**Hand-over after customer visit: screw-cap microtube, 1.5 mL**

The customer supplies hospital and research labs. They want a clear, single-use, conical sample tube with a separate screw cap, for storing, freezing, heating and spinning small liquid samples. Volume is 20 million a year. The price aim is 4 euro cents each, packed.

**Must fit**
- Holes of Ø11.0 mm in rotors and up to Ø11.6 mm in racks and heat blocks. They were cut for tubes with a cone about 18 mm long and 37.8 to 39.4 mm from flange underside to tip.
- Hole pitch from 13.5 mm.
- Storage boxes with 51 mm clear height.
- Pipette tips up to 7 mm across at the tube's mouth. They must reach the last drop.

**Must do**
- Hold 1.5 mL under the closure, with room for it to freeze.
- Spin at 20,000 × g in a 45° rotor, with samples up to 1.2 g/mL.
- Stay tight from −80 °C to a closed heat block, at 1 bar inside. Labs also autoclave at 121 °C with the cap loosened.
- Close with gloved fingers in 2.5 turns or fewer, at no more than 100 N·mm. It must survive a heavy hand at 150 N·mm.
- Weigh no more than 1.7 g empty.
- Bear water, buffers, ethanol and dilute bleach. Everything that touches the sample must meet USP Class VI.

**Also**
- The sample must be visible. The cap is to be see-through blue, their colour code.
- Some labs will later want the cap tied to the tube. The tube should accept that without new tooling.
- Tubes always sit in a rack, box, block or rotor. Nobody needs them to stand on a bench.
- They are delivered sterile and closed.

## Design

## What the holes and the rotor dictate

The Ø11.0 hole sets the outside, and the spin sets the strength. Below the flange hang 1.8 g of sample and 0.9 g of tube: 0.0027 kg × 196,200 m/s² × cos 45° = 375 N. I design for 380 N. With the cap and neck included, the flange carries about 480 N.

The other cases are 1 bar inside, 150 N·mm on the cap, and ice: 1.5 mL of water becomes 1.5/0.917 = 1.64 mL.

## Choosing the layout

| Choice | Taken | Weighed against it |
|---|---|---|
| Lower end | Plain cone, 18 mm long | A standing skirt would foul holes that narrow for a cone, and nobody needs it |
| Length under flange | 37.2 mm | At 39.4 mm the tip lands first in the shallower holes and the flange stands 1.6 mm proud |
| Seal | O-ring between rim and cap roof | A bare plastic plug is cheaper, but its interference relaxes when heated; a ring in a groove round the plug needs an undercut that blocks an unscrewing core |
| Thread pitch | 2 mm | 1 mm needs about 4 turns; 3 mm leaves under 1.5 turns engaged |

The short body means the flange always lands first. The price is that the cone hangs clear of its seat by 0.6 to 2.2 mm and must carry the liquid's pressure itself.

## Getting 1.5 mL into an 11 mm hole

The barrel tapers from Ø10.4 to Ø10.1, and the largest feature under the flange is a Ø10.8 bead, 0.1 mm a side clear of a rotor hole. Walls run from 0.9 mm low in the cone to 1.2 mm in the barrel. The step on the flange lifts neck and cap 2.2 mm more than a stop needs. That leaves 1.73 mL below the cap's lip and 1.79 mL in all. A low step would leave 1.69 mL, enough for the ice but not for the air squeezed above it. Cone and barrel walls 0.5 mm thicker inwards would take about 0.3 mL of that and add about 0.28 g, breaking the volume and mass limits.

The floor is 1.0 mm thick and rounded at R1.2 inside, so the last drop gathers under the pipette.

Between bead and flange is a groove of Ø10.0 × 1.1 mm for a later tether loop. The bead's sloping underside lets a loop ride up from the tip, and its steeper upper side resists its coming off.

## A ring squeezed by a known amount

The diameters build outward from the mouth: bore Ø8.1, neck wall 0.95 mm, thread depth 0.4 mm, play 0.1 mm a side. This gives a Ø11.0 cap thread. A 0.8 mm skirt and 0.2 mm ribs bring the cap to Ø13.0, inside the 13.5 mm pitch. Neck and cap are drawn plain at Ø11.0, with the helix called out.

The O-ring is 7.5 × 1 mm. A plain Ø7.8 lip stretches it 4%, which holds it without glue. The stretched cord is 0.98 mm, and the shut gap is 0.75 mm, so the squeeze is 24%. The ring fills 65% of its channel, which runs from Ø7.8 to Ø10.2 and has a recess in its ceiling.

Without a stop, another 0.34 mm, or 61° of turn, would fill the channel and force the ring out. So a step, Ø11.6 × 2.35 mm, stands on the flange, and the skirt lands on it 0.05 mm (9°) past shut. The ring is then squeezed 29% and the channel is 69% full. The step also stops the cap when the rotor drives it down.

Neck height (step to rim) and cap depth (mouth to ceiling) are each held to ±0.05 mm. With both at their loose limits and a 0.92 mm cord, the squeeze still reaches 11% at the stop.

The recess is for the tight limits. With the thickest cord, 1.08 mm, a plain channel would be full at a gap of about 0.74 mm, before the skirt lands. With a nominal cord it would be full at 0.63 mm, while a tall neck and a shallow cap, both at their limits, land only at 0.60 mm. Only the closing torque would then protect the ring. The recess, 0.4 mm wide and 0.65 mm deep, adds 0.26 mm² in section, so the worst channel is 0.74 × 1.2/(0.60 × 1.2 + 0.26) = 91% full, which lets the ring swell in the heat. It lies outside the ring's seat, which stays flat from radius 4.0 to 4.6 mm, and the 1.35 mm roof leaves 0.7 mm above it.

The lead angle is atan(2/(π × 10.6)) = 3.4°. Even wet, at a friction of 0.1 (5.7°), the thread holds itself.

A plain pilot, Ø10.0 × 0.4 mm, leads the neck into the cap and keeps the thread off the rim. The seal therefore meets an unbroken flat from radius 4.2 to 4.9 mm.

## Materials and moulds for 4 cents

At 4 cents, the plastic has to be a commodity. Medical polypropylene is clear enough in thin walls and bears the autoclave and the reagents. Cyclic olefin is clearer but costs several times as much per kilogram. At 12 s a cycle, 32 cavities give 9,600 pieces an hour, so a year's tubes take about 2,100 hours.

| Piece | Material | Process | What it asks of the shape |
|---|---|---|---|
| Tube | PP medical, clear | Injection moulding | 0.5° draft; a seamless cavity up to 34.2 mm, two slides above it; rim formed by the core half, so no seam crosses the seal |
| Cap | PP medical, transparent blue | Injection moulding, unscrewing core | Channel no wider than the thread's crests (Ø10.2); a plain lip; ribs for a ring to hold while the core turns |
| O-ring | Low-temperature silicone, black, 60 Shore A | Bought, 7.5 × 1 | Flash kept off the two sealing bands |

The tube steps in by 0.2 mm a side where slides meet cavity, so a small mismatch there does not stand proud of the barrel. The gate is at the tip. The cap's outside drafts 1° both ways from a parting line 1.5 mm above its mouth, and a 0.15 mm dimple surrounds its gate scar.

## Order of assembly

1. Let the mouldings cool to a stable size.
2. Nest the caps mouth up. Push a ring over each lip's tapered nose to the ceiling; it clears the thread crests by 0.2 mm a side. Check that it is there.
3. Hang the tubes by their flanges and clamp them.
4. Screw the caps on with a chuck limited to about 80 N·mm.
5. Bag, box and irradiate. The polypropylene must be a radiation-stable grade.

## Check against the brief

| Target | Verdict |
|---|---|
| 1.5 mL, and frozen | Volume met: 1.73 mL below the lip. Freezing to be tested: 1.64 mL of ice fits in 1.79 mL and squeezes the trapped air from 0.29 to 0.15 mL: 0.29/0.15 = 1.9 bar absolute, or 0.9 above outside. With a neck 2.2 mm shorter, the air would go from 0.19 to about 0.05 mL, to more than 1 bar above outside |
| Holes Ø11.0 to Ø11.6 | Met: Ø10.8 at most below the flange. The Ø12.8 flange still overlaps an Ø11.6 hole by 0.2 mm when the tube is pushed aside, but only with its rounded edge |
| Pitch 13.5 mm | Met: Ø13.0. In Ø11.6 holes, leaning neighbours can touch |
| Box height 51 mm | Met: 48.4 mm finger-tight, 48.3 mm shut |
| Pipette tips | Met at the mouth, Ø8.1; last-drop recovery to be tested |
| 20,000 × g | To be tested. The band under the flange sees 380 N/28.9 mm² = 13 MPa. The flange face sees 480/25.7 = 19 MPa if it bears evenly, more if it leans. In the unsupported cone, 21 mm of liquid gives 1,200 × 196,200 × 0.021 = 5 MPa, and 5 × 3.4/0.96 = 18 MPa of hoop stress. Yield is about 30 MPa |
| Tight at 1 bar, hot | To be tested. Pressure lifts the cap with 0.1 × π × 5.1² = 8 N and the ring with an estimated 15 N, so the thread carries 23 N. Hot polypropylene is much weaker |
| Tight at −80 °C | To be tested. The ring is of low-temperature silicone, as ordinary grades stiffen below about −55 °C. The plastic is brittle at −80 °C, so a dropped frozen tube may crack |
| Autoclave at 121 °C | To be tested, cap loosened |
| 2.5 turns | Met, even from the worst starting angle. There the cap rests where the two threads just meet, 4.1 mm above tight, and sinks 2 mm a turn: 4.1/2 = 2.05. At any other angle it starts lower |
| 100 N·mm to close | To be tested; estimated 80 |
| Survives 150 N·mm | To be tested. Wet threads make about 106 N, or 15 MPa on the 7.2 mm² landing |
| 1.7 g | Met, with little to spare: 1,464 mm³ of tube and 367 mm³ of cap at 0.9 mg/mm³, with 0.02 g of ring, make 1.67 g. The tall step takes 0.12 g of that and the high roof 0.05 g |
| Reagents, USP Class VI | Both materials are available to it; certificates to be ordered and colourant tested |
| Visible sample, blue cap | Met |
| Later tether | Groove provided; loop not yet designed. Its strap must pass out under the flange, which will then stand proud of a plain hole by the strap's thickness |
| Sterile, closed delivery | Provided for in assembly; dose to be validated |
| 4 cents | Not costed. Served by commodity plastic, two multi-cavity mouldings and a standard ring |

**Trade-offs I accept**
- The tube hangs by its flange with its cone unsupported.
- The gate sits at the tip, where the liquid's pressure is highest, so that spot must be free of voids.
- The open groove round the lip keeps about 5 µL after inverting, until a short spin clears it.

design.py (build123d, millimetres) builds the pieces and their assembly, and ends with product, the parts list, where each made piece names the folder of its shop programs. Its other words: bodies: what moves as one, the first standing still; joins: how the copies of a body hold; joints: a tree, each at 0 in the pose drawn; holds_by: the pair that keeps a setting, or hand, or load; stops: copies that meet at the end of a range; order: each copy with the way it comes from, and how far; show: about six seconds of the product at work; stands: false if it is held, hung or bolted down; comes_out: pulls right out; tube: a soft hose that may be pinched shut; yearly: how many are made in a year; spec: the ratings, loads, sizes and flows of such a product; lead: screwed in along its way; tolerances: datums, sizes and fits that matter, by piece.

FILE: design.py
"""Screw cap microtube, 1.5 mL: a conical tube, a ribbed cap and an O-ring."""
from math import radians, tan

from build123d import *


# Tube, heights from its tip. Cone, barrel and bead fit the 11.0 hole of a 1.5 mL rotor or rack.
TUBE_L = 46.2
TIP_D, TIP_R = 4.0, 0.2
CONE_L, CONE_D, BLEND_R = 18.0, 10.1, 40.0
BARREL_D, BARREL_TOP = 10.4, 34.2
BAND_D, ROOT_R = 10.0, 0.15
BEAD_D, BEAD_Z, BEAD_H, BEAD_RAMP, BEAD_R = 10.8, 34.9, 1.2, 0.7, 0.3
FLANGE_D, FLANGE_Z, FLANGE_H, FLANGE_R = 12.8, 37.2, 1.3, 0.2
STEP_D, STEP_H = 11.6, 2.35  # the cap's stop, tall to leave air above a frozen sample
PILOT_D, PILOT_L, RUN_IN, RIM_R = 10.0, 0.4, 0.5, 0.1  # plain end of the neck: it finds the cap, and keeps the thread off the rim
BORE_D, BORE_DRAFT, BORE_CONE_L, MOUTH_R = 8.1, 0.5, 16.5, 0.05  # draft in degrees
WALL, FLOOR, FLOOR_R = 0.9, 1.0, 1.2  # wall at the cone's end, and a round floor for the last drop
LEAD_L, LEAD_W = 0.5, 0.1  # lead-in at the mouths of tube and cap

# The maker's own closure thread, right hand, one start. Neck and cap are drawn plain at the cap's major diameter,
# without the helix and the 0.1 a side of play that comes off the neck
THREAD_D, PITCH = 11.0, 2.0
THREAD_DEPTH, TURNS = 0.4, 2  # shallow and round, over a neck wall of 0.95

# O-ring 7.5 x 1 of 60 Shore A, supple at -80 C. Stretched 4% on the lip, it clears the thread's crests by 0.2 a side.
RING_BORE, CORD = 7.5, 1.0
# With the cap shut it is squeezed 24% and fills 65% of its channel, from the lip out to the wall that backs it, with the recess.
GLAND = 0.75  # between rim and ceiling
NIP = 0.1  # the cap stands finger-tight on the ring, this far short of shut
RESERVE = 0.05  # the cap shuts on the ring, with its skirt this far above the step
SEAL_TOL = 0.05  # plus or minus, from step to rim and from the cap's mouth to its ceiling

# Cap, heights from its mouth.
CAP_D, CAP_H = 13.0, 7.4
CROWN_R, CHAMFER = 1.1, 0.7
CAP_DRAFT, PARTING = 1.0, 1.5  # degrees, both ways from the height at which the mould parts
RIBS, RIB_R, RIB_H, RIB_TOP, RIB_END_R = 48, 0.3, 0.2, 5.8, 0.2
LIP_D, LIP_L, LIP_WALL = 7.8, 1.5, 0.6  # a plain seat for the ring; short, so that it leaves no deep slit in the bore
NOSE_L, NOSE_W, NOSE_R = 0.5, 0.25, 0.15  # leads the ring on
CHANNEL_H, CEILING_R = 1.0, 0.1
RECESS_W, RECESS_H = 0.4, 0.65  # in the ceiling, outside the ring's seat: room for a thick cord
DIMPLE_D, DIMPLE_H = 2.4, 0.15  # round the gate's scar

FLANGE_TOP = FLANGE_Z + FLANGE_H
STOP_Z = FLANGE_TOP + STEP_H
THREAD_TOP = TUBE_L - PILOT_L - RUN_IN
SHUT_Z = STOP_Z + RESERVE
CAP_Z = SHUT_Z + NIP
THREAD_START = THREAD_TOP - TURNS * PITCH - CAP_Z  # in the cap, behind its plain mouth
CEILING = TUBE_L + GLAND - SHUT_Z
CHANNEL_D = THREAD_D - 2 * THREAD_DEPTH  # no wider than the thread's crests, so that the core unscrews
CHANNEL_Z = CEILING - CHANNEL_H
RECESS_Z = CEILING + RECESS_H


def corners(sketch, *heights):
    """The corners of a half section that lie at these heights, off the axis."""
    return sketch.vertices().filter_by(lambda v: v.X > 0.01 and any(abs(v.Y - h) < 0.001 for h in heights))


def make_tube():
    band_r, bead_top = BAND_D / 2, BEAD_Z + BEAD_H
    bore_r = BORE_D / 2 - (TUBE_L - LEAD_L - BORE_CONE_L) * tan(radians(BORE_DRAFT))
    floor_r = TIP_D / 2 + FLOOR * (CONE_D - TIP_D) / 2 / CONE_L - WALL
    with BuildPart() as tube:
        with BuildSketch(Plane.XZ) as outside:
            Polygon((0, 0), (TIP_D / 2, 0), (CONE_D / 2, CONE_L), (BARREL_D / 2, BARREL_TOP), (band_r, BARREL_TOP),  # cone and barrel
                    (band_r, BEAD_Z), (BEAD_D / 2, BEAD_Z + BEAD_RAMP), (BEAD_D / 2, bead_top), (band_r, bead_top),  # bead
                    (band_r, FLANGE_Z), (FLANGE_D / 2, FLANGE_Z), (FLANGE_D / 2, FLANGE_TOP),  # flange
                    (STEP_D / 2, FLANGE_TOP), (STEP_D / 2, STOP_Z), (THREAD_D / 2, STOP_Z), (THREAD_D / 2, THREAD_TOP),  # step and thread
                    (PILOT_D / 2, TUBE_L - PILOT_L), (PILOT_D / 2, TUBE_L), (0, TUBE_L), align=None)  # pilot and rim
            fillet(corners(outside, 0), TIP_R)
            fillet(corners(outside, CONE_L), BLEND_R)
            fillet(corners(outside, BEAD_Z + BEAD_RAMP, bead_top).group_by(Axis.X)[-1], BEAD_R)
            fillet(corners(outside, FLANGE_TOP).group_by(Axis.X)[-1] + corners(outside, FLANGE_Z), FLANGE_R)
            fillet(corners(outside, BARREL_TOP, BEAD_Z).group_by(Axis.X)[0], ROOT_R)
            fillet(corners(outside, STOP_Z).group_by(Axis.X)[0] + corners(outside, TUBE_L), RIM_R)
        revolve(axis=Axis.Z)
        with BuildSketch(Plane.XZ) as bore:  # holds 1.7 mL below the cap's lip
            Polygon((0, FLOOR), (floor_r, FLOOR), (bore_r, BORE_CONE_L),
                    (BORE_D / 2, TUBE_L - LEAD_L), (BORE_D / 2 + LEAD_W, TUBE_L), (0, TUBE_L), align=None)
            fillet(corners(bore, FLOOR), FLOOR_R)
            fillet(corners(bore, BORE_CONE_L), BLEND_R)
        revolve(axis=Axis.Z, mode=Mode.SUBTRACT)
        fillet(tube.faces().sort_by(Axis.Z)[-1].inner_wires()[0].edges(), MOUTH_R)
    return tube.part


def drafted(radius, height):
    """The half section of a post that is widest at the cap's parting."""
    lean = tan(radians(CAP_DRAFT))
    return [(0, 0), (radius - PARTING * lean, 0), (radius, PARTING), (radius - (height - PARTING) * lean, height), (0, height)]


def make_cap():
    thread_r, channel_r, lip_r, lip_end = THREAD_D / 2, CHANNEL_D / 2, LIP_D / 2, CEILING - LIP_L
    with BuildPart() as rib:
        with BuildSketch(Plane.XZ) as profile:
            Polygon(*drafted(RIB_R, RIB_TOP), align=None)
            fillet(corners(profile, RIB_TOP), RIB_END_R)
        revolve(axis=Axis.Z)
    with BuildPart() as cap:
        with BuildSketch(Plane.XZ) as outside:
            Polygon(*drafted(CAP_D / 2 - RIB_H, CAP_H), align=None)
            fillet(corners(outside, CAP_H), CROWN_R)
        revolve(axis=Axis.Z)
        with PolarLocations(CAP_D / 2 - RIB_R, RIBS):
            add(rib.part)
        with BuildSketch(Plane.XZ):  # chamfer through skirt and ribs
            with Locations((CAP_D / 2 + CHAMFER, -CHAMFER)):
                RegularPolygon(3 * CHAMFER, 4)
        revolve(axis=Axis.Z, mode=Mode.SUBTRACT)
        with BuildSketch(Plane.XZ) as inside:
            Polygon((0, 0), (thread_r + LEAD_W, 0), (thread_r, LEAD_L), (thread_r, CHANNEL_Z - THREAD_DEPTH),  # mouth and thread
                    (channel_r, CHANNEL_Z), (channel_r, RECESS_Z), (channel_r - RECESS_W, RECESS_Z),  # the thread's run-out, and the recess
                    (channel_r - RECESS_W, CEILING), (lip_r, CEILING),  # the ring's seat
                    (lip_r, lip_end + NOSE_L), (lip_r - NOSE_W, lip_end), (lip_r - LIP_WALL, lip_end),  # lip
                    (lip_r - LIP_WALL - LIP_L * tan(radians(CAP_DRAFT)), CEILING), (0, CEILING), align=None)
            fillet(corners(inside, lip_end, lip_end + NOSE_L), NOSE_R)
            fillet(corners(inside, CEILING, RECESS_Z), CEILING_R)
        revolve(axis=Axis.Z, mode=Mode.SUBTRACT)
        with Locations((0, 0, CAP_H)):
            Cone(DIMPLE_D / 2 - DIMPLE_H, DIMPLE_D / 2, DIMPLE_H, align=(Align.CENTER, Align.CENTER, Align.MAX), mode=Mode.SUBTRACT)
    return cap.part


def make_o_ring():
    # Drawn at its free size, so it reaches into lip, roof and rim by its stretch and squeeze
    with BuildPart() as ring:
        Torus((RING_BORE + CORD) / 2, CORD / 2)
    return ring.part


if __name__ == "__main__":
    assembly = Compound(children=[
        Location((0, 0, 0)) * make_tube(),  # Tube-1
        Location((0, 0, CAP_Z)) * make_cap(),  # Cap-1
        Location((0, 0, TUBE_L + (GLAND + NIP) / 2)) * make_o_ring(),  # O-ring-1
    ])

THREAD = {"d": THREAD_D, "pitch": PITCH, "depth": THREAD_DEPTH}
NECK_THREAD = {"male": True, **THREAD, "from": [0, 0, SHUT_Z], "to": [0, 0, THREAD_TOP]}
CAP_THREAD = {"male": False, **THREAD, "from": [0, 0, THREAD_START], "to": [0, 0, CHANNEL_Z]}

# The cap's angle: it is on its stop, it is shut, the ring lets go, the thread lets go, the skirt is well clear of the rim.
STOPPED = -360 * (NIP + RESERVE) / PITCH
TIGHT, UNSEALED = -360 * NIP / PITCH, 360 * (CORD - GLAND - NIP) / PITCH
FREE, CLEAR = 360 * TURNS, 360 * (TURNS + 1.5)
BY_THE_CAP = {"grip": "Cap-1", "at": [CAP_D / 2, 0, CAP_Z + CAP_H / 2], "source": "worked"}
ON_THE_THREAD = {"joint": "cap", "hold": "Tube-1", "by": [["O-ring-1", "Tube-1"], ["Cap-1", "Tube-1"]], **BY_THE_CAP}
EMPTY_N, FULL_N = 0.016, 0.031
LAND_R, SEAT_R = (THREAD_D / 2 + LEAD_W + STEP_D / 2) / 2, (LIP_D + CHANNEL_D) / 4  # where the skirt lands, and where the ring seals

product = {
    "name": "Screw cap microtube, 1.5 mL",
    "yearly": 20000000,
    "pieces": {
        "Tube": {"folder": "tube", "material": "PP medical", "finish": "clear", "threads": [NECK_THREAD]},
        "Cap": {"folder": "cap", "material": "PP medical", "finish": "clear #1fa9d0 plastic", "threads": [CAP_THREAD]},
        "O-ring": {"bought": f"ORING {RING_BORE:g}x{CORD:g}", "material": "silicone", "finish": "black rubber"},
    },
    "bodies": {"tube": ["Tube-1"], "cap": ["Cap-1", "O-ring-1"]},
    "joins": [["O-ring-1", "Cap-1", "press"]],  # it grips the lip by its stretch
    "joints": [{"name": "cap", "type": "screw", "on": "tube", "moves": "cap", "at": [0, 0, TUBE_L], "axis": [0, 0, 1],
                "pitch": PITCH, "range": [STOPPED, CLEAR], "comes_out": True, "holds_by": ["O-ring-1", "Tube-1"]}],
    "stops": [{"joint": "cap", "at": STOPPED, "between": ["Cap-1", "Tube-1"]}],  # the step keeps the ring from being pressed out of its channel
    "tolerances": {
        "Tube": {"datums": [[LAND_R, 0, STOP_Z]], "features": [{"at": [SEAT_R, 0, TUBE_L], "place": SEAL_TOL}]},
        "Cap": {"datums": [[LAND_R, 0, 0]], "features": [{"at": [SEAT_R, 0, CEILING], "place": SEAL_TOL}]},
    },
    "order": [
        {"put": ["Tube-1"]},
        {"group": "closure", "steps": [{"put": ["Cap-1"]}, {"put": ["O-ring-1"], "from": [0, 0, -1], "travel": CAP_H}]},
        {"put": ["@closure"], "from": [0, 0, 1], "travel": CAP_H, "lead": PITCH, "at": [0, 0, TUBE_L]},
    ],
    "show": [{"move": {"cap": CLEAR}, "seconds": 3}, {"move": {"cap": TIGHT}, "seconds": 3}],
    "stands": False,
    "spec": {
        "size": [CAP_D, CAP_D, CAP_Z + CAP_H], "grams": 1.67,
        "mates": [["Tube-1", "tube 1.5"]],
        "wetted": ["Tube-1", "Cap-1", "O-ring-1"], "meets": ["water", "ethanol", "bleach", "autoclave"],
        "range_c": [-80, 121], "bar": 1, "rcf": 20000,  # autoclaved with the cap loose
        # Spun full, it may hang by its flange: 2.7 g of tube and sample pull with 380 N in a 45 degree rotor, 13 MPa in the band.
        "loads": [{"in": "Tube-1", "bar": 1}, {"joint": "cap", "newton_metres": 0.15},
                  {"on": "Tube-1", "newtons": 380, "way": [0, 0, -1], "at": [0, 0, FLOOR]}],
        "flows": [{"of": "water", "bar": 1, "in": [0, 0, CONE_L], "out": [CAP_D / 2, 0, CAP_Z], "open": {"cap": CLEAR}, "shut": {"cap": TIGHT}}],
        "acts": [
            {"act": "tube from hole", "mate": "tube 1.5 hole", "from": 0, "to": FLANGE_Z, "by": ["weight"], **BY_THE_CAP,
             "curve": [[0, EMPTY_N], [FLANGE_Z, EMPTY_N]]},
            # The ring presses with 15 N when shut, which takes 80 N mm to reach. Running friction is estimated.
            {"act": "screw cap open", "from": TIGHT, "to": FREE, **ON_THE_THREAD,
             "curve": [[TIGHT, 0], [TIGHT + 2, 60], [0, 25], [UNSEALED, 3], [FREE, 1]]},
            {"act": "lift cap off", "from": FREE, "to": CLEAR, **ON_THE_THREAD, "curve": [[FREE, 0], [CLEAR, 0]]},
            # One hand holds the tube still while the other moves the pipette, which touches nothing
            {"act": "pipette through the mouth", "mate": "tip 200", "from": 0, "to": TUBE_L - FLOOR, "grip": "Tube-1",
             "at": [BARREL_D / 2, 0, BARREL_TOP], "by": [], "source": "worked", "curve": [[0, 0], [TUBE_L - FLOOR, 0]]},
            {"act": "screw cap close", "from": CLEAR, "to": TIGHT, **ON_THE_THREAD,
             "curve": [[CLEAR, 0], [FREE, 1], [UNSEALED, 3], [0, 35], [TIGHT, 80]]},
            {"act": "tube into hole", "mate": "tube 1.5 hole", "from": FLANGE_Z, "to": 0, "by": ["weight"], **BY_THE_CAP,
             "curve": [[FLANGE_Z, -FULL_N], [0, -FULL_N]]},
        ],
    },
}
